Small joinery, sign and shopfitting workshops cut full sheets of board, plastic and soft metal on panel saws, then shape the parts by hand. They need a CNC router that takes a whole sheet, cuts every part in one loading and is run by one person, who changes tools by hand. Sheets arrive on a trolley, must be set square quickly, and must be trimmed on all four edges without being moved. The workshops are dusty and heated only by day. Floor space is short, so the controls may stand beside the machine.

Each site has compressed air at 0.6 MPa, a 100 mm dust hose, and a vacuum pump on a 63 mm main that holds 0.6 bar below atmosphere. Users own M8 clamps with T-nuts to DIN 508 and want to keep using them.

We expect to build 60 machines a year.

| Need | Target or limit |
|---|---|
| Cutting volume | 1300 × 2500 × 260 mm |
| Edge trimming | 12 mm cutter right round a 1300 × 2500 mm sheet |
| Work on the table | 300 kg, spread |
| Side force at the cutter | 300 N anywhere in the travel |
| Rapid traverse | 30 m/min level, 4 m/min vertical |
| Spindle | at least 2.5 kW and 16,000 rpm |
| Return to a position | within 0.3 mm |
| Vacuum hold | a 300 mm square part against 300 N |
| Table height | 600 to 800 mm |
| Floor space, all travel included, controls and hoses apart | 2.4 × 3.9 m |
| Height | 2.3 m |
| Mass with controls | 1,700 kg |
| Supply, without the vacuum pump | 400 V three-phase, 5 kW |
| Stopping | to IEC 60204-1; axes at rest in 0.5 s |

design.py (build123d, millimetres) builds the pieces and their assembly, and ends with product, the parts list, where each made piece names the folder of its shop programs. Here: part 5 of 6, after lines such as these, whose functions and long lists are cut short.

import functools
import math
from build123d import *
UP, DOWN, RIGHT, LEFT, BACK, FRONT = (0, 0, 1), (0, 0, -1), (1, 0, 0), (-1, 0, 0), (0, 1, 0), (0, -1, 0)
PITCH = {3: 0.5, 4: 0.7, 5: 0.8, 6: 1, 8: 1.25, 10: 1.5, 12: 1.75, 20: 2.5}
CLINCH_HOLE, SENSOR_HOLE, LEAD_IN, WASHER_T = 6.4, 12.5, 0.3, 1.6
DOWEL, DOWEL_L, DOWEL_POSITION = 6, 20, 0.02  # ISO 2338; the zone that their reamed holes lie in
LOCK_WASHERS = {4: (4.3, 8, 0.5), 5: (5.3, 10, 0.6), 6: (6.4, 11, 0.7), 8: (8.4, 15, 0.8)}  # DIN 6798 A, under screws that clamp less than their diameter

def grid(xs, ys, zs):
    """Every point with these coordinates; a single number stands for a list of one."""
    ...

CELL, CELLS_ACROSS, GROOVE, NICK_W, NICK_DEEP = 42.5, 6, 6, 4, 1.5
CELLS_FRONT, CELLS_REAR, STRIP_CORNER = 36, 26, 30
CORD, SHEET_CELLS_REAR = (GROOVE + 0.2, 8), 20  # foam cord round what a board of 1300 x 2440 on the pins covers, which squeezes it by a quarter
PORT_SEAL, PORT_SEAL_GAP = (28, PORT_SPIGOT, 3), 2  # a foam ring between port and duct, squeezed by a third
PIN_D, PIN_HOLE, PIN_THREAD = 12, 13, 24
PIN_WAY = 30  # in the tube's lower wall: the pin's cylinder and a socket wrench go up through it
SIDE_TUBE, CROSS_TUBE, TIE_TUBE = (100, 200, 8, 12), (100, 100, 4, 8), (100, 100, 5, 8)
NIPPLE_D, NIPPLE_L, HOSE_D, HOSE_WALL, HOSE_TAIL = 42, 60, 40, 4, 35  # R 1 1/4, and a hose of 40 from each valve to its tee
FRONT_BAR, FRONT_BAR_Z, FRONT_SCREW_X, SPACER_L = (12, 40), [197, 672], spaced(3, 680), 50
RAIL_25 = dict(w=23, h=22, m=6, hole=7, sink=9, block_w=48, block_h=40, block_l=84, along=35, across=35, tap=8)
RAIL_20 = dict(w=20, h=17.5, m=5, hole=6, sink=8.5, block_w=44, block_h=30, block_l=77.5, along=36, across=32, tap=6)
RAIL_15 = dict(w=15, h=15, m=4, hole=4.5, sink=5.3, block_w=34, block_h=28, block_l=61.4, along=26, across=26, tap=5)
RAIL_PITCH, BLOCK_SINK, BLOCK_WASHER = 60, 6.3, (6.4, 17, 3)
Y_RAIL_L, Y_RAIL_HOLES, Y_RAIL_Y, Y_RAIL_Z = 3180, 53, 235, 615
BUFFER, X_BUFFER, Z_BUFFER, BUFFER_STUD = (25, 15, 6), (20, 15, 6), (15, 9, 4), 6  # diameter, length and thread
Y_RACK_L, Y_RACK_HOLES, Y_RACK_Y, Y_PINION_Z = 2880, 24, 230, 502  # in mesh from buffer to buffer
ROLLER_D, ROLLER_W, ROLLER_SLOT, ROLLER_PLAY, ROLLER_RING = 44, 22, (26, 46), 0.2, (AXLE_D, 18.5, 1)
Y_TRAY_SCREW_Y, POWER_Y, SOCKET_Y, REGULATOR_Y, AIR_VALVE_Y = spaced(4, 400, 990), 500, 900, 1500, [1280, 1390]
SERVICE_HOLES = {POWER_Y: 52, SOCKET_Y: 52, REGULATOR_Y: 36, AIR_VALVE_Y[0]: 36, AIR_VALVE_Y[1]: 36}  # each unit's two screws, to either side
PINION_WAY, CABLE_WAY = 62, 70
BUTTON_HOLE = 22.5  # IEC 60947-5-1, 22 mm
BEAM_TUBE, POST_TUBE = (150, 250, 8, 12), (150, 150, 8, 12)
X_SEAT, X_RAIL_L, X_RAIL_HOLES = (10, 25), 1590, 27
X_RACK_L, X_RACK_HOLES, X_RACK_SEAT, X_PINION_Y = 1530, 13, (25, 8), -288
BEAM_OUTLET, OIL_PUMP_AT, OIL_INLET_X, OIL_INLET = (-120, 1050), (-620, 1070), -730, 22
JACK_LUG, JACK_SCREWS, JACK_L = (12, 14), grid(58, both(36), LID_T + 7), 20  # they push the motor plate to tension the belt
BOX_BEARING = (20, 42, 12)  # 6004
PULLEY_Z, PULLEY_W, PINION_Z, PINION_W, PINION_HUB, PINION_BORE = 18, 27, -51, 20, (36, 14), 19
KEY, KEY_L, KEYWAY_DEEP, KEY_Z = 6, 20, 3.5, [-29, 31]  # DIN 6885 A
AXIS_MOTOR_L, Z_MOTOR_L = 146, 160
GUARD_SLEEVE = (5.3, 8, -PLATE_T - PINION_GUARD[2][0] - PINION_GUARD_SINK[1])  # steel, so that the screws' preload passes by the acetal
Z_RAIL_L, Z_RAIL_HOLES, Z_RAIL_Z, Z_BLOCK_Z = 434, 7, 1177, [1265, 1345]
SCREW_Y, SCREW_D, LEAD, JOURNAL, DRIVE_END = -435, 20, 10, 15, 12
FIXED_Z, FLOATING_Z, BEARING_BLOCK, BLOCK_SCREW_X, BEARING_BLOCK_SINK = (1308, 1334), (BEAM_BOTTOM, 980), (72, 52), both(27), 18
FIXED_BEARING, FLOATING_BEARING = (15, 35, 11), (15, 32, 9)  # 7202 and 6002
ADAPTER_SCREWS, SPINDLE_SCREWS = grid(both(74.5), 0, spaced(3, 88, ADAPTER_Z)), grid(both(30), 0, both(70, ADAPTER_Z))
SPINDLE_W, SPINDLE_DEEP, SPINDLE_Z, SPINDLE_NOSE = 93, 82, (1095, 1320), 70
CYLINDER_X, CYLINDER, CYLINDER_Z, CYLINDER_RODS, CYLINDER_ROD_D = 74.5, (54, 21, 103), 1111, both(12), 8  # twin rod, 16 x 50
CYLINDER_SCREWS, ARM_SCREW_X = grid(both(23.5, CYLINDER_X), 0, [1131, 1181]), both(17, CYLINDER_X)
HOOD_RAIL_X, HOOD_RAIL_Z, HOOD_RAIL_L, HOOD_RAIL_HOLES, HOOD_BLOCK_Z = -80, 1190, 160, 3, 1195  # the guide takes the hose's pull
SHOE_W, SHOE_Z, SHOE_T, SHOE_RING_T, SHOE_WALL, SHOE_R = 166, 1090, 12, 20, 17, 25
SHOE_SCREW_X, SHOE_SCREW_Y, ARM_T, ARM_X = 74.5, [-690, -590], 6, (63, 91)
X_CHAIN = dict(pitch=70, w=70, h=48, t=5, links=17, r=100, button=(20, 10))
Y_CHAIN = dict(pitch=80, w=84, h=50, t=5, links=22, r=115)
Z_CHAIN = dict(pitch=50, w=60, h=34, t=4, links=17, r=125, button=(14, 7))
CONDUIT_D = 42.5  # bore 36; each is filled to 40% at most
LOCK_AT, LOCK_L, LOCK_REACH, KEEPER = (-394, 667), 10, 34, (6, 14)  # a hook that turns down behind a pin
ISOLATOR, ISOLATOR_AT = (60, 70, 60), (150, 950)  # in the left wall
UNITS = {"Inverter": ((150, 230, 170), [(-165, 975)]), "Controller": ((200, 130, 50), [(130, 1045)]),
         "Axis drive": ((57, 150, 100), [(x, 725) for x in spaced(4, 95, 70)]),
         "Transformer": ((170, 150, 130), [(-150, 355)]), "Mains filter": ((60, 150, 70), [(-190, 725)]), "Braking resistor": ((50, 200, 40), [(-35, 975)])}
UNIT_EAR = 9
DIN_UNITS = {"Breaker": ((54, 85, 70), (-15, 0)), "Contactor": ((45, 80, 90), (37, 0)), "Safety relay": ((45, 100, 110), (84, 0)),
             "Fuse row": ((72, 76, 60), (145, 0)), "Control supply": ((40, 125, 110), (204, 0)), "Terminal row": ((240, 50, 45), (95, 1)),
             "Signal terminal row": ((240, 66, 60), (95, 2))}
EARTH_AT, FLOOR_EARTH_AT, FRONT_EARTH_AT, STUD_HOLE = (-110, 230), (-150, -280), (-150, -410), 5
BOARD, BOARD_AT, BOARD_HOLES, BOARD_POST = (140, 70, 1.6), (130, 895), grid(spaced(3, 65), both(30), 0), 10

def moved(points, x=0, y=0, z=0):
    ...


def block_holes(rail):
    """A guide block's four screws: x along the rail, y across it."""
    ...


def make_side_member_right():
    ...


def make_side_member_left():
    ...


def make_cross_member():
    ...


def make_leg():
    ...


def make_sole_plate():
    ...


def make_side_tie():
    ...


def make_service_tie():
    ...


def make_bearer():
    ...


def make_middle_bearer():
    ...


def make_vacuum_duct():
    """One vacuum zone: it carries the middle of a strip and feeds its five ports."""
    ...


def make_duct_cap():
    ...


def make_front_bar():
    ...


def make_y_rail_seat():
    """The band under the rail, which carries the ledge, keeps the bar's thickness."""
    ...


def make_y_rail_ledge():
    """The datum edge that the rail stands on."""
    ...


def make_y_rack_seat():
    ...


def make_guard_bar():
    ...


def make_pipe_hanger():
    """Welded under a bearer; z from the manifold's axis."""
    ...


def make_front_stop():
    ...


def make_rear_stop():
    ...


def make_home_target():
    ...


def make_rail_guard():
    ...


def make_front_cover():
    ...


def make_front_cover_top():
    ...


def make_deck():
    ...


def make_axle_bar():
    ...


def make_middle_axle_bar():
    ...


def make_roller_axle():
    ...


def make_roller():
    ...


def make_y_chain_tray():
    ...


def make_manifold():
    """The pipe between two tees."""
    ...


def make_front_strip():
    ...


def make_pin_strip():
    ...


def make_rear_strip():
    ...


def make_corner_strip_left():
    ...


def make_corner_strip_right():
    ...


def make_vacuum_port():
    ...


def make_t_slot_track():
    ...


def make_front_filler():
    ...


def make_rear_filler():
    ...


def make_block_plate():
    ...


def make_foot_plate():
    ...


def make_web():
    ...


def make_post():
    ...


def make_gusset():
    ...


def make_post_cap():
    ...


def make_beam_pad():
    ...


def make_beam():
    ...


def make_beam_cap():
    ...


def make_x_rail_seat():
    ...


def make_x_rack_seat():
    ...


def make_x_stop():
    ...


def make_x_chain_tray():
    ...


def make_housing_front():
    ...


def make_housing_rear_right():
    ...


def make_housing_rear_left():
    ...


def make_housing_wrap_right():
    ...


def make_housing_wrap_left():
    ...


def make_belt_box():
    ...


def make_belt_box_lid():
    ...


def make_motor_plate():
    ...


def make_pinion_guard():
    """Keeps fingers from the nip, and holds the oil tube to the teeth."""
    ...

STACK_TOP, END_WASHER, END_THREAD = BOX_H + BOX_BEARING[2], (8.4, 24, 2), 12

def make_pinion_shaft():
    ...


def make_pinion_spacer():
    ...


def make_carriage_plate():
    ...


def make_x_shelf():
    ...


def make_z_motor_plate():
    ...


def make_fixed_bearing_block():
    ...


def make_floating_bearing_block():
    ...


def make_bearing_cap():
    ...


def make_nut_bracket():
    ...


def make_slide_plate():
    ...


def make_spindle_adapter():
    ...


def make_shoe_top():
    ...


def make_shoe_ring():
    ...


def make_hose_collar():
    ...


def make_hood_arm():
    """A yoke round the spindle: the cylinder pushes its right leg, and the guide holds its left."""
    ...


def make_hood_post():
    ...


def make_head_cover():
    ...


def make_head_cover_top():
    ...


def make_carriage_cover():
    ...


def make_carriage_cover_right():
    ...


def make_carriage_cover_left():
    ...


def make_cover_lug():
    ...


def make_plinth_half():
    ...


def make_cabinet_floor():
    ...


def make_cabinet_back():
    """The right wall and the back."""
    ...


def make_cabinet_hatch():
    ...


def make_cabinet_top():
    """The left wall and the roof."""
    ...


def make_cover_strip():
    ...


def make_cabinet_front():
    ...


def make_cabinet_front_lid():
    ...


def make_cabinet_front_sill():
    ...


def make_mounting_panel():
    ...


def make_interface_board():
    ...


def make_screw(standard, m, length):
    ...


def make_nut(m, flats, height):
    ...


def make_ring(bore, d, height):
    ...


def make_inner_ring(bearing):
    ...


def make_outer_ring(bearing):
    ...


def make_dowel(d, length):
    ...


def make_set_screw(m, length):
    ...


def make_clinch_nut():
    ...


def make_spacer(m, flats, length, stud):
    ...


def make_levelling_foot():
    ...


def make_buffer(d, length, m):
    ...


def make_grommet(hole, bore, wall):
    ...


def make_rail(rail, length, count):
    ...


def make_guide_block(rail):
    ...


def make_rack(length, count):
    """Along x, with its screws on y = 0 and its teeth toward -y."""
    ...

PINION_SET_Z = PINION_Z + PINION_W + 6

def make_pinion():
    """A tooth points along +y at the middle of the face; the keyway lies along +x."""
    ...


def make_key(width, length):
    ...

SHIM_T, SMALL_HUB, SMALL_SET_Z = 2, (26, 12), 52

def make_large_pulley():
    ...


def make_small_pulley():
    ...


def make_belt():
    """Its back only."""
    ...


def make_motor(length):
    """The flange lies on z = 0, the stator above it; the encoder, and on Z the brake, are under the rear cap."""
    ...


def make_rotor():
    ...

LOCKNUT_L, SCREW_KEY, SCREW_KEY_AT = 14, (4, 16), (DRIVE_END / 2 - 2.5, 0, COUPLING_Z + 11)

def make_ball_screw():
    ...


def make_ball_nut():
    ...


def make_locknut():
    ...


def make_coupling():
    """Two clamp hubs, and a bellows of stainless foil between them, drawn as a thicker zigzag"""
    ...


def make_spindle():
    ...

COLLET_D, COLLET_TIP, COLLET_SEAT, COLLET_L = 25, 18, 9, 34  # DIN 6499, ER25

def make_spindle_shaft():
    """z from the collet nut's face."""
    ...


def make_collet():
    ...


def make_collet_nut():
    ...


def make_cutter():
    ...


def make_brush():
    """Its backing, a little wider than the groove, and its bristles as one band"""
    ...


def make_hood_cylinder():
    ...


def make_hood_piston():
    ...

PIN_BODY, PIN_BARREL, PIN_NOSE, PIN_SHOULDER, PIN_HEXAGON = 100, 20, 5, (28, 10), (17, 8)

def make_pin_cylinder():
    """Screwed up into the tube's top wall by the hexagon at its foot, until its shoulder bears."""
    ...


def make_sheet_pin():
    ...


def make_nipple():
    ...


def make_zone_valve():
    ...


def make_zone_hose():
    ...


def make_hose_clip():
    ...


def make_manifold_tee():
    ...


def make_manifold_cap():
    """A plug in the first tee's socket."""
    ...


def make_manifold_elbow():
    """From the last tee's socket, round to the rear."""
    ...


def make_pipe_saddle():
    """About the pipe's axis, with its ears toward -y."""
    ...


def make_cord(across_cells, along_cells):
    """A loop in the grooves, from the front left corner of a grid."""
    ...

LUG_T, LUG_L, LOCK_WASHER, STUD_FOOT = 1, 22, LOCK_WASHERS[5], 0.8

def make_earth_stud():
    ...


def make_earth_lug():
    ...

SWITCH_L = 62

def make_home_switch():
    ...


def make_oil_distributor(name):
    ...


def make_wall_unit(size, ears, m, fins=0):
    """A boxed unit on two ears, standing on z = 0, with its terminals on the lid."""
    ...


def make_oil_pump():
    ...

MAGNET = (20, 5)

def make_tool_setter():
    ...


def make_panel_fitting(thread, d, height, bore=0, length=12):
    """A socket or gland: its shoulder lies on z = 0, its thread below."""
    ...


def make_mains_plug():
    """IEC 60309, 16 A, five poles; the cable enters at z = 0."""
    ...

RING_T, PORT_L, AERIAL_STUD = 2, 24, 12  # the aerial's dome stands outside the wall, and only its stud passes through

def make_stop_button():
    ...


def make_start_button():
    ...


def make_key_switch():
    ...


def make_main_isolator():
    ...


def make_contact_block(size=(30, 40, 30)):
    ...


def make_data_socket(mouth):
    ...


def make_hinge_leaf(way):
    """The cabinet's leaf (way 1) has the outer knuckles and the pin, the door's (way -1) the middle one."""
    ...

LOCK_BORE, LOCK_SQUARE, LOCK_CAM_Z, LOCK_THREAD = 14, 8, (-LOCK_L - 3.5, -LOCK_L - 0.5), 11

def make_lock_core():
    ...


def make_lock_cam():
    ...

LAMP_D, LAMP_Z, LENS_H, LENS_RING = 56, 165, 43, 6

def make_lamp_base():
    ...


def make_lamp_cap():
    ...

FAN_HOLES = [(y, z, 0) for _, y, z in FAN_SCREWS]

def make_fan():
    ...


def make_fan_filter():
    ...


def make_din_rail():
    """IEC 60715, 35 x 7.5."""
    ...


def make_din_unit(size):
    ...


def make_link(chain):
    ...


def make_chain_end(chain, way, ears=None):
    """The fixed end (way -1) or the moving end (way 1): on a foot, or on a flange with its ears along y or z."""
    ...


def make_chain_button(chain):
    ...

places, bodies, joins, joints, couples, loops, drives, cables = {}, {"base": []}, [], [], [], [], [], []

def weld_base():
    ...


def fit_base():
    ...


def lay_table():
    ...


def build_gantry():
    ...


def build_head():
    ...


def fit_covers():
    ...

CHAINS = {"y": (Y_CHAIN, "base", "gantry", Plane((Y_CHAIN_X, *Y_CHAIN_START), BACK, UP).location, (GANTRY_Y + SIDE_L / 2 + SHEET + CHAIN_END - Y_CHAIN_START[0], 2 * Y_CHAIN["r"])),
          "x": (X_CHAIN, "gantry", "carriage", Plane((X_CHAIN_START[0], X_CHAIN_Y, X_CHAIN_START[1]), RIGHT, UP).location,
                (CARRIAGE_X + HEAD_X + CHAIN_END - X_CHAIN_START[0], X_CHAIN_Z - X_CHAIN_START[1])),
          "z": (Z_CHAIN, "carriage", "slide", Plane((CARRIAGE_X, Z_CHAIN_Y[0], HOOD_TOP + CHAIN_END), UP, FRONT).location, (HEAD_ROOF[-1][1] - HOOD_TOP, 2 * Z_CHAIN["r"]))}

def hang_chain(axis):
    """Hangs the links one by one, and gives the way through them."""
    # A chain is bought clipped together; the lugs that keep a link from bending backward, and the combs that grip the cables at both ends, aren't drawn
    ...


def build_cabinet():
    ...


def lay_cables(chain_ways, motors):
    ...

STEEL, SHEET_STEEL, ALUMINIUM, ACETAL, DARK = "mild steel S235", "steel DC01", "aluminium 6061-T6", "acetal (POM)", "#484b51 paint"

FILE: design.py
def made(material, finish, *names):
    return {name: {"folder": name.lower().replace(" ", "_").replace("-", "_"), "material": material, "finish": finish} for name in names}


def bought(name, finish, grams, threads=(), **more):
    return {"bought": name, "finish": finish, "grams": grams, **({"threads": threads} if threads else {}), **more}


def male(d, pitch, z0, z1):
    return [{"male": True, "d": d, "pitch": pitch, "from": [0, 0, z0], "to": [0, 0, z1]}]


def female(d, pitch, points, way, depth):
    return [{"male": False, "d": d, "pitch": pitch, "from": list(p), "to": list(Vector(p) + Vector(way) * depth)} for p in points]


def block_threads(rail):
    return female(rail["m"], PITCH[rail["m"]], moved(block_holes(rail), z=rail["block_h"]), DOWN, rail["tap"])


def dowelled(face, dowels):
    """A piece that seats on that face, and whose dowel holes are reamed in one set-up."""
    return {"general": "ISO 2768-mK", "datums": [list(face), list(dowels[0])], "features": [{"at": list(p), "size": "H7", "position": DOWEL_POSITION} for p in dowels]}


def panel_unit(name, fins=0):
    size = UNITS[name][0]
    return make_wall_unit(size, size[1] / 2 + UNIT_EAR, 4, fins)


def copies(name, piece):
    return [location * piece for location in places[name]]


if __name__ == "__main__":
    weld_base()
    fit_base()
    lay_table()
    motors = {**build_gantry(), **build_head()}
    fit_covers()
    chain_ways = {axis: hang_chain(axis) for axis in CHAINS}
    build_cabinet()
    lay_cables(chain_ways, motors)

    assembly = Compound(children=[
        *copies("Side member right", make_side_member_right()),  # Side member right
        *copies("Side member left", make_side_member_left()),  # Side member left
        *copies("Cross member", make_cross_member()),  # Cross member
        *copies("Leg", make_leg()),  # Leg
        *copies("Sole plate", make_sole_plate()),  # Sole plate
        *copies("Side tie", make_side_tie()),  # Side tie
        *copies("Service tie", make_service_tie()),  # Service tie
        *copies("Bearer", make_bearer()),  # Bearer
        *copies("Middle bearer", make_middle_bearer()),  # Middle bearer
        *copies("Vacuum duct", make_vacuum_duct()),  # Vacuum duct
        *copies("Duct cap", make_duct_cap()),  # Duct cap
        *copies("Front bar", make_front_bar()),  # Front bar
        *copies("Y rail seat", make_y_rail_seat()),  # Y rail seat
        *copies("Y rail ledge", make_y_rail_ledge()),  # Y rail ledge
        *copies("Y rack seat", make_y_rack_seat()),  # Y rack seat
        *copies("Guard bar", make_guard_bar()),  # Guard bar
        *copies("Pipe hanger", make_pipe_hanger()),  # Pipe hanger
        *copies("Axle bar", make_axle_bar()),  # Axle bar
        *copies("Middle axle bar", make_middle_axle_bar()),  # Middle axle bar
        *copies("Block plate", make_block_plate()),  # Block plate
        *copies("Foot plate", make_foot_plate()),  # Foot plate
        *copies("Web", make_web()),  # Web
        *copies("Post", make_post()),  # Post
        *copies("Gusset", make_gusset()),  # Gusset
        *copies("Post cap", make_post_cap()),  # Post cap
        *copies("Beam pad", make_beam_pad()),  # Beam pad
        *copies("Beam", make_beam()),  # Beam
        *copies("Beam cap", make_beam_cap()),  # Beam cap
        *copies("X rail seat", make_x_rail_seat()),  # X rail seat
        *copies("X rack seat", make_x_rack_seat()),  # X rack seat
        *copies("Cover strip", make_cover_strip()),  # Cover strip
        *copies("Cabinet floor", make_cabinet_floor()),  # Cabinet floor
        *copies("Plinth half", make_plinth_half()),  # Plinth half
        *copies("Y chain tray", make_y_chain_tray()),  # Y chain tray
        *copies("Cover lug", make_cover_lug()),  # Cover lug
        *copies("Rail guard", make_rail_guard()),  # Rail guard
        *copies("Front cover", make_front_cover()),  # Front cover
        *copies("Front cover top", make_front_cover_top()),  # Front cover top
        *copies("Deck", make_deck()),  # Deck
        *copies("X chain tray", make_x_chain_tray()),  # X chain tray
        *copies("Housing front", make_housing_front()),  # Housing front
        *copies("Housing rear right", make_housing_rear_right()),  # Housing rear right
        *copies("Housing rear left", make_housing_rear_left()),  # Housing rear left
        *copies("Housing wrap right", make_housing_wrap_right()),  # Housing wrap right
        *copies("Housing wrap left", make_housing_wrap_left()),  # Housing wrap left
        *copies("Head cover", make_head_cover()),  # Head cover
        *copies("Head cover top", make_head_cover_top()),  # Head cover top
        *copies("Carriage cover", make_carriage_cover()),  # Carriage cover
        *copies("Carriage cover right", make_carriage_cover_right()),  # Carriage cover right
        *copies("Carriage cover left", make_carriage_cover_left()),  # Carriage cover left
        *copies("Cabinet back", make_cabinet_back()),  # Cabinet back
        *copies("Cabinet top", make_cabinet_top()),  # Cabinet top
        *copies("Cabinet hatch", make_cabinet_hatch()),  # Cabinet hatch
        *copies("Cabinet front", make_cabinet_front()),  # Cabinet front
        *copies("Cabinet front lid", make_cabinet_front_lid()),  # Cabinet front lid
        *copies("Cabinet front sill", make_cabinet_front_sill()),  # Cabinet front sill
        *copies("Front stop", make_front_stop()),  # Front stop
        *copies("Rear stop", make_rear_stop()),  # Rear stop
        *copies("Roller axle", make_roller_axle()),  # Roller axle
        *copies("Motor plate", make_motor_plate()),  # Motor plate
        *copies("Bearing cap", make_bearing_cap()),  # Bearing cap
        *copies("Home target", make_home_target()),  # Home target
        *copies("Hood arm", make_hood_arm()),  # Hood arm
        *copies("Mounting panel", make_mounting_panel()),  # Mounting panel
        *copies("Pinion shaft", make_pinion_shaft()),  # Pinion shaft
        *copies("Pinion spacer", make_pinion_spacer()),  # Pinion spacer
        *copies("X stop", make_x_stop()),  # X stop
        *copies("Belt box", make_belt_box()),  # Belt box
        *copies("Belt box lid", make_belt_box_lid()),  # Belt box lid
        *copies("Carriage plate", make_carriage_plate()),  # Carriage plate
        *copies("X shelf", make_x_shelf()),  # X shelf
        *copies("Z motor plate", make_z_motor_plate()),  # Z motor plate
        *copies("Fixed bearing block", make_fixed_bearing_block()),  # Fixed bearing block
        *copies("Floating bearing block", make_floating_bearing_block()),  # Floating bearing block
        *copies("Nut bracket", make_nut_bracket()),  # Nut bracket
        *copies("Slide plate", make_slide_plate()),  # Slide plate
        *copies("Spindle adapter", make_spindle_adapter()),  # Spindle adapter
        *copies("Hood post", make_hood_post()),  # Hood post
        *copies("T-slot track", make_t_slot_track()),  # T-slot track
        *copies("Front strip", make_front_strip()),  # Front strip
        *copies("Pin strip", make_pin_strip()),  # Pin strip
        *copies("Rear strip", make_rear_strip()),  # Rear strip
        *copies("Corner strip left", make_corner_strip_left()),  # Corner strip left
        *copies("Corner strip right", make_corner_strip_right()),  # Corner strip right
        *copies("Front filler", make_front_filler()),  # Front filler
        *copies("Rear filler", make_rear_filler()),  # Rear filler
        *copies("Vacuum port", make_vacuum_port()),  # Vacuum port
        *copies("Manifold", make_manifold()),  # Manifold
        *copies("Shoe top", make_shoe_top()),  # Shoe top
        *copies("Shoe ring", make_shoe_ring()),  # Shoe ring
        *copies("Hose collar", make_hose_collar()),  # Hose collar
        *copies("Pinion guard", make_pinion_guard()),  # Pinion guard
        *copies("Roller", make_roller()),  # Roller
        *copies("Interface board", make_interface_board()),  # Interface board
        *copies("Button screw M3x6", make_screw("ISO7380", 3, 6)),  # Button screw M3x6
        *copies("Button screw M4x8", make_screw("ISO7380", 4, 8)),  # Button screw M4x8
        *copies("Button screw M5x10", make_screw("ISO7380", 5, 10)),  # Button screw M5x10
        *copies("Button screw M5x12", make_screw("ISO7380", 5, 12)),  # Button screw M5x12
        *copies("Button screw M5x30", make_screw("ISO7380", 5, 30)),  # Button screw M5x30
        *copies("Button screw M6x10", make_screw("ISO7380", 6, 10)),  # Button screw M6x10
        *copies("Button screw M8x12", make_screw("ISO7380", 8, 12)),  # Button screw M8x12
        *copies("Screw M4x12", make_screw("ISO4762", 4, 12)),  # Screw M4x12
        *copies("Screw M4x20", make_screw("ISO4762", 4, 20)),  # Screw M4x20
        *copies("Screw M4x30", make_screw("ISO4762", 4, 30)),  # Screw M4x30
        *copies("Screw M5x10", make_screw("ISO4762", 5, 10)),  # Screw M5x10
        *copies("Screw M5x12", make_screw("ISO4762", 5, 12)),  # Screw M5x12
        *copies("Screw M5x14", make_screw("ISO4762", 5, 14)),  # Screw M5x14
        *copies("Screw M5x16", make_screw("ISO4762", 5, 16)),  # Screw M5x16
        *copies("Screw M5x20", make_screw("ISO4762", 5, 20)),  # Screw M5x20
        *copies("Screw M5x25", make_screw("ISO4762", 5, 25)),  # Screw M5x25
        *copies("Screw M5x40", make_screw("ISO4762", 5, 40)),  # Screw M5x40
        *copies("Screw M6x12", make_screw("ISO4762", 6, 12)),  # Screw M6x12
        *copies("Screw M6x16", make_screw("ISO4762", 6, 16)),  # Screw M6x16
        *copies("Screw M6x20", make_screw("ISO4762", 6, 20)),  # Screw M6x20
        *copies("Screw M6x25", make_screw("ISO4762", 6, 25)),  # Screw M6x25
        *copies("Screw M6x30", make_screw("ISO4762", 6, 30)),  # Screw M6x30
        *copies("Screw M6x45", make_screw("ISO4762", 6, 45)),  # Screw M6x45
        *copies("Screw M6x55", make_screw("ISO4762", 6, 55)),  # Screw M6x55
        *copies("Screw M8x12", make_screw("ISO4762", 8, 12)),  # Screw M8x12
        *copies("Screw M8x20", make_screw("ISO4762", 8, 20)),  # Screw M8x20
        *copies("Screw M8x60", make_screw("ISO4762", 8, 60)),  # Screw M8x60
        *copies("Screw M8x65", make_screw("ISO4762", 8, 65)),  # Screw M8x65
        *copies("Screw M8x70", make_screw("ISO4762", 8, 70)),  # Screw M8x70
        *copies("Screw M10x30", make_screw("ISO4762", 10, 30)),  # Screw M10x30
        *copies("Set screw M4x4", make_set_screw(4, 4)),  # Set screw M4x4
        *copies("Set screw M4x6", make_set_screw(4, 6)),  # Set screw M4x6
        *copies("Set screw M4x20", make_set_screw(4, JACK_L)),  # Set screw M4x20
        *copies("Set screw M6x6", make_set_screw(6, 6)),  # Set screw M6x6
        *copies("Nut M20", make_nut(20, 30, 18)),  # Nut M20
        *copies("Thin nut M12", make_nut(12, 18, 6)),  # Thin nut M12
        *copies("Washer M8", make_ring(8.4, 16, WASHER_T)),  # Washer M8
        *copies("Clinch nut", make_clinch_nut()),  # Clinch nut
        *copies("Dowel 6x20", make_dowel(DOWEL, DOWEL_L)),  # Dowel 6x20
        *copies("Dowel 8x30", make_dowel(8, 30)),  # Dowel 8x30

        *copies("Washer M6", make_ring(6.4, 12, WASHER_T)),  # Washer M6
        *copies("Nut M5", make_nut(5, 8, 4.7)),  # Nut M5
        *copies("Clinch stud", make_dowel(STUD_HOLE, 12)),  # Clinch stud
        *copies("Magnet", make_dowel(*MAGNET)),  # Magnet
        *copies("Guard sleeve", make_ring(*GUARD_SLEEVE)),  # Guard sleeve
        *copies("Large washer M8", make_ring(*END_WASHER)),  # Large washer M8
        *copies("Thick washer M6", make_ring(*BLOCK_WASHER)),  # Thick washer M6
        *copies("Box bearing outer ring", make_outer_ring(BOX_BEARING)),  # Box bearing outer ring
        *copies("Box bearing inner ring", make_inner_ring(BOX_BEARING)),  # Box bearing inner ring
        *copies("Floating bearing outer ring", make_outer_ring(FLOATING_BEARING)),  # Floating bearing outer ring
        *copies("Floating bearing inner ring", make_inner_ring(FLOATING_BEARING)),  # Floating bearing inner ring
        *copies("Fixed bearing outer ring", make_outer_ring(FIXED_BEARING)),  # Fixed bearing outer ring
        *copies("Fixed bearing inner ring", make_inner_ring(FIXED_BEARING)),  # Fixed bearing inner ring
        *copies("Key 6x20", make_key(KEY, KEY_L)),  # Key 6x20
        *copies("Key 4x16", make_key(*SCREW_KEY)),  # Key 4x16
        *copies("Shim", make_ring(BOX_BEARING[0] + 0.1, 26, SHIM_T)),  # Shim
        *copies("Cover spacer", make_spacer(5, 8, SPACER_L, 10)),  # Cover spacer
        *copies("Board post", make_spacer(3, 5, BOARD_POST, 6)),  # Board post
        *copies("Levelling foot", make_levelling_foot()),  # Levelling foot
        *copies("Buffer", make_buffer(*BUFFER)),  # Buffer
        *copies("X buffer", make_buffer(*X_BUFFER)),  # X buffer
        *copies("Z buffer", make_buffer(*Z_BUFFER)),  # Z buffer
        *copies("Cable grommet", make_grommet(CABLE_WAY, 62, BEAM_TUBE[2])),  # Cable grommet
        *copies("Oil grommet", make_grommet(OIL_INLET, 17, BEAM_TUBE[2])),  # Oil grommet
        *copies("Air grommet", make_grommet(PIN_WAY, 9, SIDE_TUBE[2])),  # Air grommet
        *copies("Roller ring", make_ring(*ROLLER_RING)),  # Roller ring
        *copies("Port seal", make_ring(*PORT_SEAL)),  # Port seal
        *copies("Front cord", make_cord(CELLS_ACROSS, CELLS_FRONT)),  # Front cord
        *copies("Rear cord", make_cord(CELLS_ACROSS, SHEET_CELLS_REAR)),  # Rear cord
        *copies("Narrow front cord", make_cord(CELLS_ACROSS - 1, CELLS_FRONT)),  # Narrow front cord
        *copies("Narrow rear cord", make_cord(CELLS_ACROSS - 1, SHEET_CELLS_REAR)),  # Narrow rear cord
        *copies("Brush", make_brush()),  # Brush
        *copies("Y rail", make_rail(RAIL_25, Y_RAIL_L, Y_RAIL_HOLES)),  # Y rail
        *copies("Y block", make_guide_block(RAIL_25)),  # Y block
        *copies("X rail", make_rail(RAIL_20, X_RAIL_L, X_RAIL_HOLES)),  # X rail
        *copies("X block", make_guide_block(RAIL_20)),  # X block
        *copies("Z rail", make_rail(RAIL_20, Z_RAIL_L, Z_RAIL_HOLES)),  # Z rail
        *copies("Z block", make_guide_block(RAIL_20)),  # Z block
        *copies("Hood rail", make_rail(RAIL_15, HOOD_RAIL_L, HOOD_RAIL_HOLES)),  # Hood rail
        *copies("Hood block", make_guide_block(RAIL_15)),  # Hood block
        *copies("Y rack", make_rack(Y_RACK_L, Y_RACK_HOLES)),  # Y rack
        *copies("X rack", make_rack(X_RACK_L, X_RACK_HOLES)),  # X rack
        *copies("Pinion", make_pinion()),  # Pinion
        *copies("Large pulley", make_large_pulley()),  # Large pulley
        *copies("Small pulley", make_small_pulley()),  # Small pulley
        *copies("Belt", make_belt()),  # Belt
        *copies("Axis motor", make_motor(AXIS_MOTOR_L)),  # Axis motor
        *copies("Axis rotor", make_rotor()),  # Axis rotor
        *copies("Z motor", make_motor(Z_MOTOR_L)),  # Z motor
        *copies("Z rotor", make_rotor()),  # Z rotor
        *copies("Ball screw", make_ball_screw()),  # Ball screw
        *copies("Ball nut", make_ball_nut()),  # Ball nut
        *copies("Locknut", make_locknut()),  # Locknut
        *copies("Coupling", make_coupling()),  # Coupling
        *copies("Spindle", make_spindle()),  # Spindle
        *copies("Spindle shaft", make_spindle_shaft()),  # Spindle shaft
        *copies("Collet", make_collet()),  # Collet
        *copies("Collet nut", make_collet_nut()),  # Collet nut
        *copies("Cutter", make_cutter()),  # Cutter
        *copies("Hood cylinder", make_hood_cylinder()),  # Hood cylinder
        *copies("Hood piston", make_hood_piston()),  # Hood piston
        *copies("Pin cylinder", make_pin_cylinder()),  # Pin cylinder
        *copies("Sheet pin", make_sheet_pin()),  # Sheet pin
        *copies("Weld nipple", make_nipple()),  # Weld nipple
        *copies("Zone valve", make_zone_valve()),  # Zone valve
        *copies("Zone hose", make_zone_hose()),  # Zone hose
        *copies("Hose clip", make_hose_clip()),  # Hose clip
        *copies("Manifold tee", make_manifold_tee()),  # Manifold tee
        *copies("Pipe saddle", make_pipe_saddle()),  # Pipe saddle
        *copies("Manifold cap", make_manifold_cap()),  # Manifold cap
        *copies("Manifold elbow", make_manifold_elbow()),  # Manifold elbow
        *copies("Earth stud", make_earth_stud()),  # Earth stud
        *copies("Earth lug", make_earth_lug()),  # Earth lug
        *copies("Lock washer", make_ring(*LOCK_WASHER)),  # Lock washer
        *copies("Lock washer M4", make_ring(*LOCK_WASHERS[4])),  # Lock washer M4
        *copies("Lock washer M6", make_ring(*LOCK_WASHERS[6])),  # Lock washer M6
        *copies("Lock washer M8", make_ring(*LOCK_WASHERS[8])),  # Lock washer M8
        *copies("Home switch", make_home_switch()),  # Home switch
        *copies("Oil distributor", make_oil_distributor("Oil distributor")),  # Oil distributor
        *copies("Carriage oil distributor", make_oil_distributor("Carriage oil distributor")),  # Carriage oil distributor
        *copies("Slide oil distributor", make_oil_distributor("Slide oil distributor")),  # Slide oil distributor
        *copies("Oil pump", make_oil_pump()),  # Oil pump
        *copies("Tool setter", make_tool_setter()),  # Tool setter
        *copies("Setter socket", make_panel_fitting(12, 17, 16)),  # Setter socket
        *copies("Base socket", make_wall_unit((64, 90, 75), SERVICE_HOLES[SOCKET_Y], 5)),  # Base socket
        *copies("Power socket", make_wall_unit((64, 90, 75), SERVICE_HOLES[POWER_Y], 5)),  # Power socket
        *copies("Air regulator", make_wall_unit((70, 56, 60), SERVICE_HOLES[REGULATOR_Y], 5)),  # Air regulator
        *copies("Air valve", make_wall_unit((40, 56, 40), SERVICE_HOLES[AIR_VALVE_Y[0]], 5)),  # Air valve
        *copies("X chain link", make_link(X_CHAIN)),  # X chain link
        *copies("X chain anchor", make_chain_end(X_CHAIN, -1)),  # X chain anchor
        *copies("X chain end", make_chain_end(X_CHAIN, 1, "z")),  # X chain end
        *copies("Chain button", make_chain_button(X_CHAIN)),  # Chain button
        *copies("Y chain link", make_link(Y_CHAIN)),  # Y chain link
        *copies("Y chain anchor", make_chain_end(Y_CHAIN, -1)),  # Y chain anchor
        *copies("Y chain end", make_chain_end(Y_CHAIN, 1, "z")),  # Y chain end
        *copies("Z chain link", make_link(Z_CHAIN)),  # Z chain link
        *copies("Z chain anchor", make_chain_end(Z_CHAIN, -1, "y")),  # Z chain anchor
        *copies("Z chain end", make_chain_end(Z_CHAIN, 1, "y")),  # Z chain end
        *copies("Z chain button", make_chain_button(Z_CHAIN)),  # Z chain button
        *copies("Stop button", make_stop_button()),  # Stop button
        *copies("Start button", make_start_button()),  # Start button
        *copies("Key switch", make_key_switch()),  # Key switch
        *copies("Yellow ring", make_ring(BUTTON_HOLE, 50, RING_T)),  # Yellow ring
        *copies("Contact block", make_contact_block()),  # Contact block
        *copies("Main isolator", make_main_isolator()),  # Main isolator
        *copies("Isolator block", make_contact_block(ISOLATOR)),  # Isolator block
        *copies("Screen socket", make_data_socket((15, 6))),  # Screen socket
        *copies("USB socket", make_data_socket((13, 6))),  # USB socket
        *copies("Aerial", make_panel_fitting(22, 46, 16, length=AERIAL_STUD)),  # Aerial
        *copies("Ring nut M22", make_nut(22, 30, 6)),  # Ring nut M22
        *copies("Cabinet hinge leaf", make_hinge_leaf(1)),  # Cabinet hinge leaf
        *copies("Door hinge leaf", make_hinge_leaf(-1)),  # Door hinge leaf
        *copies("Lock housing", make_panel_fitting(22, 28, 3, LOCK_BORE, LOCK_L)),  # Lock housing
        *copies("Lock core", make_lock_core()),  # Lock core
        *copies("Lock cam", make_lock_cam()),  # Lock cam
        *copies("Lock keeper", make_dowel(*KEEPER)),  # Lock keeper
        *copies("Lamp base", make_lamp_base()),  # Lamp base
        *copies("Green lens", make_ring(LAMP_D - 6, LAMP_D, LENS_H)),  # Green lens
        *copies("Amber lens", make_ring(LAMP_D - 6, LAMP_D, LENS_H)),  # Amber lens
        *copies("Red lens", make_ring(LAMP_D - 6, LAMP_D, LENS_H)),  # Red lens
        *copies("Lens ring", make_ring(LAMP_D - 6, LAMP_D, LENS_RING)),  # Lens ring
        *copies("Lamp cap", make_lamp_cap()),  # Lamp cap
        *copies("Lamp nut", make_nut(22, 30, 6)),  # Lamp nut
        *copies("Conduit gland", make_panel_fitting(50, 60, 30, CONDUIT_D + 0.5)),  # Conduit gland
        *copies("Conduit gland nut", make_nut(50, 60, 7)),  # Conduit gland nut
        *copies("Mains gland", make_panel_fitting(25, 33, 30, 14.2)),  # Mains gland
        *copies("Mains gland nut", make_nut(25, 32, 6)),  # Mains gland nut
        *copies("Mains plug", make_mains_plug()),  # Mains plug
        *copies("Fan", make_fan()),  # Fan
        *copies("Fan filter", make_fan_filter()),  # Fan filter
        *copies("DIN rail", make_din_rail()),  # DIN rail
        *copies("Inverter", panel_unit("Inverter", 9)),  # Inverter
        *copies("Controller", panel_unit("Controller")),  # Controller
        *copies("Axis drive", panel_unit("Axis drive", 4)),  # Axis drive
        *copies("Transformer", panel_unit("Transformer")),  # Transformer
        *copies("Mains filter", panel_unit("Mains filter")),  # Mains filter
        *copies("Braking resistor", panel_unit("Braking resistor", 3)),  # Braking resistor
        *copies("Breaker", make_din_unit(DIN_UNITS["Breaker"][0])),  # Breaker
        *copies("Contactor", make_din_unit(DIN_UNITS["Contactor"][0])),  # Contactor
        *copies("Safety relay", make_din_unit(DIN_UNITS["Safety relay"][0])),  # Safety relay
        *copies("Fuse row", make_din_unit(DIN_UNITS["Fuse row"][0])),  # Fuse row
        *copies("Control supply", make_din_unit(DIN_UNITS["Control supply"][0])),  # Control supply
        *copies("Terminal row", make_din_unit(DIN_UNITS["Terminal row"][0])),  # Terminal row
        *copies("Signal terminal row", make_din_unit(DIN_UNITS["Signal terminal row"][0])),  # Signal terminal row
    ])

    product = {
        "name": "Full-sheet CNC router, 1300 x 2500",
        "yearly": 60,
        "pieces": {
            **made(STEEL, DARK, "Side member right", "Side member left", "Cross member", "Leg", "Sole plate", "Side tie", "Service tie", "Bearer",
                   "Middle bearer", "Vacuum duct", "Duct cap", "Front bar", "Y rail seat", "Y rail ledge", "Y rack seat", "Guard bar", "Pipe hanger",
                   "Axle bar", "Middle axle bar", "Block plate", "Foot plate", "Web", "Post", "Gusset", "Post cap", "Beam pad", "Beam", "Beam cap",
                   "X rail seat", "X rack seat", "Cover strip", "Cabinet floor", "Plinth half", "Y chain tray", "Cover lug"),
            **made(SHEET_STEEL, DARK, "Rail guard", "Front cover", "Front cover top", "Deck", "X chain tray", "Housing front", "Housing rear right",
                   "Housing rear left", "Housing wrap right", "Housing wrap left", "Head cover", "Head cover top", "Carriage cover", "Carriage cover right",
                   "Carriage cover left", "Cabinet back", "Cabinet top", "Cabinet hatch", "Cabinet front", "Cabinet front lid", "Cabinet front sill"),
            **made(STEEL, "zinc steel", "Front stop", "Rear stop", "Roller axle", "Motor plate", "Bearing cap"),
            **made(STEEL, "#c9b27a zinc steel", "Home target", "Hood arm"),
            **made("galvanised steel DX51D", "zinc steel", "Mounting panel"),
            **made("steel C45", "steel", "Pinion shaft", "Pinion spacer"),
            **made(ALUMINIUM, "aluminium", "X stop", "Belt box", "Belt box lid", "Carriage plate", "X shelf", "Z motor plate", "Fixed bearing block",
                   "Floating bearing block", "Nut bracket", "Slide plate", "Spindle adapter", "Hood post"),
            **made("aluminium 6063-T6", "aluminium", "T-slot track"),
            **made("phenolic laminate", "#34353a plastic", "Front strip", "Pin strip", "Rear strip", "Corner strip left", "Corner strip right", "Front filler", "Rear filler"),
            **made("PVC", "white plastic", "Vacuum port"),
            **made("PVC", "grey plastic", "Manifold"),
            **made(ACETAL, "white plastic", "Shoe top", "Shoe ring", "Hose collar"),
            **made(ACETAL, "black plastic", "Pinion guard"),
            **made(ACETAL, "#e6d840 plastic", "Roller"),
            **made("FR4", "green plastic", "Interface board"),
            "Button screw M3x6": {"bought": "ISO7380 M3x6"},
            "Button screw M4x8": {"bought": "ISO7380 M4x8"},
            "Button screw M5x10": {"bought": "ISO7380 M5x10"},
            "Button screw M5x12": {"bought": "ISO7380 M5x12"},
            "Button screw M5x30": {"bought": "ISO7380 M5x30"},
            "Button screw M6x10": {"bought": "ISO7380 M6x10"},
            "Button screw M8x12": {"bought": "ISO7380 M8x12"},
            "Screw M4x12": {"bought": "ISO4762 M4x12", "finish": "blackened steel"},
            "Screw M4x20": {"bought": "ISO4762 M4x20", "finish": "blackened steel"},
            "Screw M4x30": {"bought": "ISO4762 M4x30", "finish": "blackened steel"},
            "Screw M5x10": {"bought": "ISO4762 M5x10", "finish": "blackened steel"},
            "Screw M5x12": {"bought": "ISO4762 M5x12", "finish": "blackened steel"},
            "Screw M5x14": {"bought": "ISO4762 M5x14", "finish": "blackened steel"},
            "Screw M5x16": {"bought": "ISO4762 M5x16", "finish": "blackened steel"},
            "Screw M5x20": {"bought": "ISO4762 M5x20", "finish": "blackened steel"},
            "Screw M5x25": {"bought": "ISO4762 M5x25", "finish": "blackened steel"},
            "Screw M5x40": {"bought": "ISO4762 M5x40", "finish": "blackened steel"},
            "Screw M6x12": {"bought": "ISO4762 M6x12", "finish": "blackened steel"},
            "Screw M6x16": {"bought": "ISO4762 M6x16", "finish": "blackened steel"},
            "Screw M6x20": {"bought": "ISO4762 M6x20", "finish": "blackened steel"},
            "Screw M6x25": {"bought": "ISO4762 M6x25", "finish": "blackened steel"},
            "Screw M6x30": {"bought": "ISO4762 M6x30", "finish": "blackened steel"},
            "Screw M6x45": {"bought": "ISO4762 M6x45", "finish": "blackened steel"},
            "Screw M6x55": {"bought": "ISO4762 M6x55", "finish": "blackened steel"},
            "Screw M8x12": {"bought": "ISO4762 M8x12", "finish": "blackened steel"},
            "Screw M8x20": {"bought": "ISO4762 M8x20", "finish": "blackened steel"},
            "Screw M8x60": {"bought": "ISO4762 M8x60", "finish": "blackened steel"},
            "Screw M8x65": {"bought": "ISO4762 M8x65", "finish": "blackened steel"},
            "Screw M8x70": {"bought": "ISO4762 M8x70", "finish": "blackened steel"},
            "Screw M10x30": {"bought": "ISO4762 M10x30", "finish": "blackened steel"},
            "Set screw M4x4": {"bought": "ISO4026 M4x4"},
            "Set screw M4x6": {"bought": "ISO4026 M4x6"},
            "Set screw M4x20": {"bought": "ISO4026 M4x20"},
            "Set screw M6x6": {"bought": "ISO4026 M6x6"},
            "Nut M20": {"bought": "ISO4032 M20"},
            "Thin nut M12": {"bought": "ISO4035 M12x1"},
            "Washer M8": {"bought": "ISO7089 M8"},
            "Clinch nut": {"bought": "CLINCH M5"},
            "Dowel 6x20": {"bought": "ISO2338 6x20"},
            "Dowel 8x30": {"bought": "ISO2338 8x30"},
            "Washer M6": {"bought": "ISO7089 M6"},
            "Nut M5": {"bought": "ISO4032 M5"},
            "Clinch stud": {"bought": "STUD M5x12"},
            "Magnet": {"bought": "MAGNET 20x5"},
            "Guard sleeve": bought("steel spacer sleeve 5.3 x 8 x 30", "zinc steel", 6.6, material="steel"),
            "Large washer M8": bought("washer DIN 9021 8.4", "zinc steel", 6.2, material="steel"),
            "Thick washer M6": bought("washer DIN 7349 6.4", "zinc steel", 4.6, material="steel"),
            "Box bearing outer ring": {"bought": "BEARING 6004"},
            "Box bearing inner ring": {"bought": "BEARING 6004"},
            "Floating bearing outer ring": {"bought": "BEARING 6002"},
            "Floating bearing inner ring": {"bought": "BEARING 6002"},
            "Fixed bearing outer ring": bought("sealed angular contact ball bearing 7202 B 2RS, ground for pairing, greased", "steel", 32, material="steel"),
            "Fixed bearing inner ring": bought("sealed angular contact ball bearing 7202 B 2RS, ground for pairing, greased", "steel", 14, material="steel"),
            "Key 6x20": bought("parallel key DIN 6885 A 6 x 6 x 20", "steel", 5, material="steel"),
            "Key 4x16": bought("parallel key DIN 6885 A 4 x 4 x 16", "steel", 2, material="steel"),
            "Shim": bought("shim ring 20 x 26 x 2", "steel", 3, material="steel"),
            "Cover spacer": bought("hexagon spacer M5 x 50, male and female", "zinc steel", 21, male(5, 0.8, 0, -10) + female(5, 0.8, [(0, 0, SPACER_L)], DOWN, 12), material="steel"),
            "Board post": bought("hexagon spacer M3 x 10, male and female", "brass", 2, male(3, 0.5, 0, -6) + female(3, 0.5, [(0, 0, BOARD_POST)], DOWN, 7.2), material="brass"),
            "Levelling foot": bought("levelling foot M20 x 80, 110 across, 20 kN", "zinc steel", 1400, male(20, 2.5, 36, 115), material="steel"),
            "Buffer": bought("hard polyurethane buffer 25 x 15 on an M6 steel stud", "black rubber", 14, male(6, 1, 0, -BUFFER_STUD), material="rubber"),
            "X buffer": bought("hard polyurethane buffer 20 x 15 on an M6 steel stud", "black rubber", 10, male(6, 1, 0, -BUFFER_STUD), material="rubber"),
            "Z buffer": bought("hard polyurethane buffer 15 x 9 on an M4 steel stud", "black rubber", 4, male(4, 0.7, 0, -BUFFER_STUD), material="rubber"),
            "Cable grommet": bought("rubber grommet, bore 62, for a wall of 8", "black rubber", 16, material="rubber"),
            "Oil grommet": bought("rubber grommet, bore 17, for a wall of 8", "black rubber", 3, material="rubber"),
            "Air grommet": bought("rubber grommet, bore 9, for a hole of 30 in a wall of 8", "black rubber", 10, material="rubber"),
            "Roller ring": bought("self-locking push-on ring clip for a shaft of 12", "blackened steel", 0.4, material="spring steel"),
            "Port seal": bought("closed-cell EPDM foam ring 28 x 36 x 3", "black rubber", 0.2, material="foam"),
            "Front cord": bought("closed-cell EPDM foam cord 6 x 8, 3570 long", "black rubber", 35, material="foam"),
            "Rear cord": bought("closed-cell EPDM foam cord 6 x 8, 2210 long", "black rubber", 22, material="foam"),
            "Narrow front cord": bought("closed-cell EPDM foam cord 6 x 8, 3485 long", "black rubber", 34, material="foam"),
            "Narrow rear cord": bought("closed-cell EPDM foam cord 6 x 8, 2125 long", "black rubber", 21, material="foam"),
            "Brush": bought("flexible strip brush, TPE backing 6 x 6, nylon bristles 42 long", "black plastic", 45, material="TPE"),
            "Y rail": bought("linear guide rail HGR25, 3180 long", "steel", 10200, material="hardened steel"),
            "Y block": bought("linear guide ball block HGH25CA with seals", "steel", 510, block_threads(RAIL_25), material="hardened steel"),
            "X rail": bought("linear guide rail HGR20, 1590 long", "steel", 3500, material="hardened steel"),
            "X block": bought("linear guide ball block HGH20CA with seals", "steel", 300, block_threads(RAIL_20), material="hardened steel"),
            "Z rail": bought("linear guide rail HGR20, 434 long", "steel", 960, material="hardened steel"),
            "Z block": bought("linear guide ball block HGH20CA with seals", "steel", 300, block_threads(RAIL_20), material="hardened steel"),
            "Hood rail": bought("linear guide rail HGR15, 160 long", "steel", 230, material="hardened steel"),
            "Hood block": bought("linear guide ball block HGH15CA with seals, greased", "steel", 180, block_threads(RAIL_15), material="hardened steel"),
            "Y rack": bought("helical rack, module 1.5, 22 x 25, hardened, 2880 long", "steel", 11300, material="hardened steel"),
            "X rack": bought("helical rack, module 1.5, 22 x 25, hardened, 1530 long", "steel", 6000, material="hardened steel"),
            "Pinion": bought("helical pinion, module 1.5, 30 teeth, hardened, bore 19 with keyway", "steel", 310, female(6, 1, [(PINION_HUB[0] / 2, 0, PINION_SET_Z)], LEFT, 5.7), material="hardened steel"),
            "Large pulley": bought("timing pulley 5GT, 90 teeth, for a belt of 25, bore 20 with keyway", "aluminium", 890, material="aluminium"),
            "Small pulley": bought("timing pulley 5GT, 18 teeth, flanged, for a belt of 25, bore 14 with keyway", "steel", 115, female(4, 0.7, [(-SMALL_HUB[0] / 2, 0, SMALL_SET_Z)], RIGHT, 6), material="steel"),
            "Belt": bought("timing belt 540-5GT-25", "black rubber", 55, material="rubber"),
            "Axis motor": bought("closed-loop stepper motor NEMA 34, 8.5 N m, 6 A, 100 V, 1000-line encoder", "black paint", 2900, material="steel"),
            "Axis rotor": bought("closed-loop stepper motor NEMA 34, 8.5 N m, 6 A, 100 V, 1000-line encoder", "steel", 1100, material="steel"),
            "Z motor": bought("closed-loop stepper motor NEMA 34, 4.5 N m, 6 A, 100 V, 1000-line encoder, 24 V 0.5 A spring brake", "black paint", 2700, material="steel"),
            "Z rotor": bought("closed-loop stepper motor NEMA 34, 4.5 N m, 6 A, 100 V, 1000-line encoder, 24 V 0.5 A spring brake", "steel", 800, material="steel"),
            "Ball screw": bought("ball screw SFU2010 with flanged nut and wipers, ends machined", "steel", 900, male(JOURNAL, 1, FIXED_Z[1] - 1, FIXED_Z[1] + LOCKNUT_L + 4), material="hardened steel"),
            "Ball nut": bought("ball screw SFU2010 with flanged nut and wipers, ends machined", "steel", 350, material="hardened steel"),
            "Locknut": bought("bearing locknut RN15, M15 x 1", "blackened steel", 25, female(JOURNAL, 1, [(0, 0, 0)], UP, LOCKNUT_L), material="steel"),
            "Coupling": bought("metal bellows coupling 40 x 50, 10 N m, 0.2 of offset, clamp hubs with bores 12 and 14 and keyways", "aluminium", 120, material="aluminium"),
            "Spindle": bought("air-cooled spindle motor 3 kW, 380 V 6.5 A, 18000 rpm, ER25 collet", "aluminium", 5600, female(8, 1.25, moved(SPINDLE_SCREWS, 0, SPINDLE_DEEP / 2), FRONT, 15), material="aluminium"),
            "Spindle shaft": bought("air-cooled spindle motor 3 kW, 380 V 6.5 A, 18000 rpm, ER25 collet", "steel", 2100, male(32, 1.5, COLLET_SEAT, 26), material="steel"),
            "Collet": bought("spring collet ER25, clamp range 11 to 12", "steel", 60, material="hardened steel"),
            "Collet nut": bought("collet nut ER25, M32 x 1.5", "blackened steel", 100, female(32, 1.5, [(0, 0, 6)], UP, 15), material="steel"),
            "Cutter": bought("carbide-tipped router cutter 12 x 75, two flutes", "steel", 55, material="hardened steel"),
            "Hood cylinder": bought("twin-rod air cylinder 16 x 50, double acting", "aluminium", 270, material="aluminium"),
            "Hood piston": bought("twin-rod air cylinder 16 x 50, double acting", "steel", 140, female(4, 0.7, moved(grid(ARM_SCREW_X, 0, SHOE_Z + ARM_T - CYLINDER_Z), -CYLINDER_X), UP, 8), material="steel"),
            "Pin cylinder": bought("pop-up pin air cylinder 16 x 30, spring return, nose M24 x 1.5, hexagon 17", "aluminium", 90, male(PIN_THREAD, 1.5, 0, -PIN_NOSE), material="aluminium"),
            "Sheet pin": bought("pop-up pin air cylinder 16 x 30, spring return, nose M24 x 1.5, hexagon 17", "blackened steel", 80, material="steel"),
            "Weld nipple": bought("steel weld nipple R 1 1/4 x 60", "#484b51 paint", 170, male(NIPPLE_D, 2.309, 0, 20), material="mild steel S235"),
            "Zone valve": bought("PVC solenoid vacuum valve DN32 with a union and a hose tail of 40, 24 V 8 W", "grey plastic", 900, female(NIPPLE_D, 2.309, [(0, 0, 18)], DOWN, 18), material="PVC"),
            "Zone hose": bought("rubber suction hose, bore 40, 93 long", "black rubber", 65, material="rubber"),
            "Hose clip": bought("worm drive hose clip DIN 3017, 32 to 50", "stainless steel", 18, material="stainless steel 304"),
            "Manifold tee": bought("PVC tee 63 with a hose tail of 40", "grey plastic", 280, material="PVC"),
            "Pipe saddle": bought("two-hole pipe saddle DIN 1593 for 63", "zinc steel", 95, material="steel"),
            "Manifold cap": bought("PVC plug 63", "grey plastic", 70, material="PVC"),
            "Manifold elbow": bought("PVC elbow 63, spigot and socket", "grey plastic", 230, material="PVC"),
            "Earth stud": bought("weld stud ISO 13918 PT M5 x 10", "copper", 1.7, male(5, 0.8, STUD_FOOT, 10), material="mild steel S235"),
            "Earth lug": bought("crimp ring lug M5 for 6 mm2 earth wire", "nickel", 3, material="copper"),
            "Lock washer": bought("toothed lock washer DIN 6798 A 5.3", "zinc steel", 0.25, material="steel"),
            "Lock washer M4": bought("toothed lock washer DIN 6798 A 4.3", "zinc steel", 0.14, material="steel"),
            "Lock washer M6": bought("toothed lock washer DIN 6798 A 6.4", "zinc steel", 0.35, material="steel"),
            "Lock washer M8": bought("toothed lock washer DIN 6798 A 8.4", "zinc steel", 0.75, material="steel"),
            "Home switch": bought("inductive proximity sensor M12 x 1, 24 V, 4 mm on all metals", "nickel", 35, male(12, 1, 0, SWITCH_L - 6), material="brass"),
            "Oil distributor": bought("metering oil distributor for 4 mm tube, 3 outlets", "brass", 120, material="brass"),
            "Carriage oil distributor": bought("metering oil distributor for 4 mm tube, 5 outlets and a through port", "brass", 190, material="brass"),
            "Slide oil distributor": bought("metering oil distributor for 4 mm tube, 5 outlets", "brass", 170, material="brass"),
            "Oil pump": bought("electric lubrication pump, 0.7 litre, 24 V 12 W", "#d9d2b0 plastic", 1600),
            "Tool setter": bought("mobile tool height sensor, 24 V", "chrome", 700, material="steel"),
            "Setter socket": bought("panel socket GX12", "nickel", 8, male(12, 1, 0, -12), material="brass"),
            "Base socket": bought("heavy-duty connector, 72 poles, 10 A, with housing", "grey paint", 700, material="aluminium"),
            "Power socket": bought("heavy-duty connector, 32 poles, 500 V 16 A, with housing", "grey paint", 700, material="aluminium"),
            "Air regulator": bought("air filter regulator with pressure switch, 0.6 MPa", "grey plastic", 450),
            "Air valve": bought("solenoid air valve 5/2, 24 V 3 W", "aluminium", 200, material="aluminium"),
            "X chain link": bought("nylon cable chain 42 x 50, R100, with end brackets", "black plastic", 95, material="PA6-GF30"),
            "X chain anchor": bought("nylon cable chain 42 x 50, R100, with end brackets", "black plastic", 95, material="PA6-GF30"),
            "X chain end": bought("nylon cable chain 42 x 50, R100, with end brackets", "black plastic", 95, material="PA6-GF30"),
            "Chain button": bought("nylon cable chain 42 x 50, R100, with end brackets", "#e3c44a plastic", 1, material="PA6"),
            "Y chain link": bought("nylon cable chain 44 x 64, R115, with end brackets", "black plastic", 130, material="PA6-GF30"),
            "Y chain anchor": bought("nylon cable chain 44 x 64, R115, with end brackets", "black plastic", 130, material="PA6-GF30"),
            "Y chain end": bought("nylon cable chain 44 x 64, R115, with end brackets", "black plastic", 130, material="PA6-GF30"),
            "Z chain link": bought("nylon cable chain 28 x 44, R125, with end brackets", "black plastic", 40, material="PA6-GF30"),
            "Z chain anchor": bought("nylon cable chain 28 x 44, R125, with end brackets", "black plastic", 40, material="PA6-GF30"),
            "Z chain end": bought("nylon cable chain 28 x 44, R125, with end brackets", "black plastic", 40, material="PA6-GF30"),
            "Z chain button": bought("nylon cable chain 28 x 44, R125, with end brackets", "#e3c44a plastic", 0.5, material="PA6"),
            "Stop button": bought("emergency stop mushroom button, 22 mm, twist release", "red plastic", 35, male(22, 1, 0, -18)),
            "Start button": bought("push button, 22 mm, green", "#1f6b3a plastic", 25, male(22, 1, 0, -18)),
            "Key switch": bought("key switch operator, 22 mm", "nickel", 45, male(22, 1, 0, -18)),
            "Yellow ring": bought("backing ring for 22 mm operators", "#d8b431 plastic", 3),
            "Contact block": bought("contact block with ring nut, two poles, 24 V 3 A", "black plastic", 30, female(22, 1, [(0, 0, 0)], UP, 18)),
            "Main isolator": bought("padlockable handle for a main isolator, 22 mm", "red plastic", 50, male(22, 1, 0, -18)),
            "Isolator block": bought("switch disconnector with ring nut, four poles, 400 V 25 A", "grey plastic", 190, female(22, 1, [(0, 0, 0)], UP, 18)),
            "Screen socket": bought("panel feed-through socket HDMI, 22 mm", "black plastic", 20, male(22, 1, 0, -PORT_L)),
            "USB socket": bought("panel feed-through socket USB A, 22 mm", "black plastic", 20, male(22, 1, 0, -PORT_L)),
            "Aerial": bought("panel puck aerial 2.4 GHz, 22 mm", "black plastic", 40, male(22, 1, 0, -AERIAL_STUD)),
            "Ring nut M22": bought("ring nut M22 x 1", "black plastic", 4, female(22, 1, [(0, 0, 0)], UP, 6)),
            "Cabinet hinge leaf": bought("screw-on cabinet hinge 60 x 50", "black paint", 48, material="zinc"),
            "Door hinge leaf": bought("screw-on cabinet hinge 60 x 50", "black paint", 38, material="zinc"),
            "Lock housing": bought("quarter-turn cabinet lock, 22 mm, with detents and a hook cam", "black paint", 22, male(22, 1, 0, -LOCK_L), material="zinc"),
            "Lock core": bought("quarter-turn cabinet lock, 22 mm, with detents and a hook cam", "black paint", 13, female(5, 0.8, [(0, 0, LOCK_CAM_Z[0])], UP, LOCK_THREAD), material="zinc"),
            "Lock cam": bought("quarter-turn cabinet lock, 22 mm, with detents and a hook cam", "zinc steel", 20, material="steel"),
            "Lock keeper": bought("weld pin ISO 13918 UT 6 x 14", "copper", 3, material="mild steel S235"),
            "Lamp base": bought("LED stack light 24 V 3 W, red, amber and green", "white plastic", 220, male(22, 1, 0, -14)),
            "Green lens": bought("LED stack light 24 V 3 W, red, amber and green", "#1c5a3c plastic", 30),
            "Amber lens": bought("LED stack light 24 V 3 W, red, amber and green", "#c8702a plastic", 30),
            "Red lens": bought("LED stack light 24 V 3 W, red, amber and green", "#a02838 plastic", 30),
            "Lens ring": bought("LED stack light 24 V 3 W, red, amber and green", "white plastic", 4),
            "Lamp cap": bought("LED stack light 24 V 3 W, red, amber and green", "white plastic", 20),
            "Lamp nut": bought("ring nut M22 x 1", "black plastic", 4, female(22, 1, [(0, 0, 0)], UP, 6)),
            "Conduit gland": bought("conduit fitting M50 x 1.5", "black plastic", 60, male(50, 1.5, 0, -12)),
            "Conduit gland nut": bought("gland locknut M50 x 1.5", "black plastic", 12, female(50, 1.5, [(0, 0, 0)], UP, 7)),
            "Mains gland": bought("cable gland M25 x 1.5", "black plastic", 20, male(25, 1.5, 0, -12)),
            "Mains gland nut": bought("gland locknut M25 x 1.5", "black plastic", 4, female(25, 1.5, [(0, 0, 0)], UP, 6)),
            "Mains plug": bought("mains plug IEC 60309, 400 V 16 A, five poles with earth", "red plastic", 190),
            "Fan": bought("fan 120 x 38, 24 V 5 W", "black plastic", 300, female(4, 0.7, FAN_HOLES, UP, 14)),
            "Fan filter": bought("fan filter grille 120", "black plastic", 70),
            "DIN rail": bought("mounting rail IEC 60715, 35 x 7.5", "zinc steel", 100, material="steel"),
            "Inverter": bought("frequency inverter 3.7 kW, 400 V 9 A, 0 to 400 Hz, with brake chopper", "dark grey plastic", 2600),
            "Controller": bought("stand-alone motion controller, 5 axes, HDMI, USB and Wi-Fi, 24 V 20 W", "#2f5fa8 paint", 900),
            "Axis drive": bought("closed-loop stepper drive 70 V AC, 8.2 A peak", "black paint", 600),
            "Transformer": bought("transformer 400 V to 60 V, 1500 VA", "grey paint", 15000),
            "Mains filter": bought("mains filter, three-phase, 400 V 16 A", "zinc steel", 900),
            "Braking resistor": bought("aluminium-housed braking resistor, 150 ohm, 300 W short-time", "aluminium", 600, material="aluminium"),
            "Breaker": bought("circuit breaker, 3 poles, C16, 400 V, with rail clip", "white plastic", 350),
            "Contactor": bought("contactor, 3 poles, 25 A, 24 V coil, with rail clip", "grey plastic", 500),
            "Safety relay": bought("safety relay 24 V, two channels, manual reset, four instant and two delayed contacts, with rail clip", "yellow plastic", 200),
            "Fuse row": bought("six fuse terminals 500 V, with two fuses T6.3 A and four T10 A, with rail clip", "black plastic", 180),
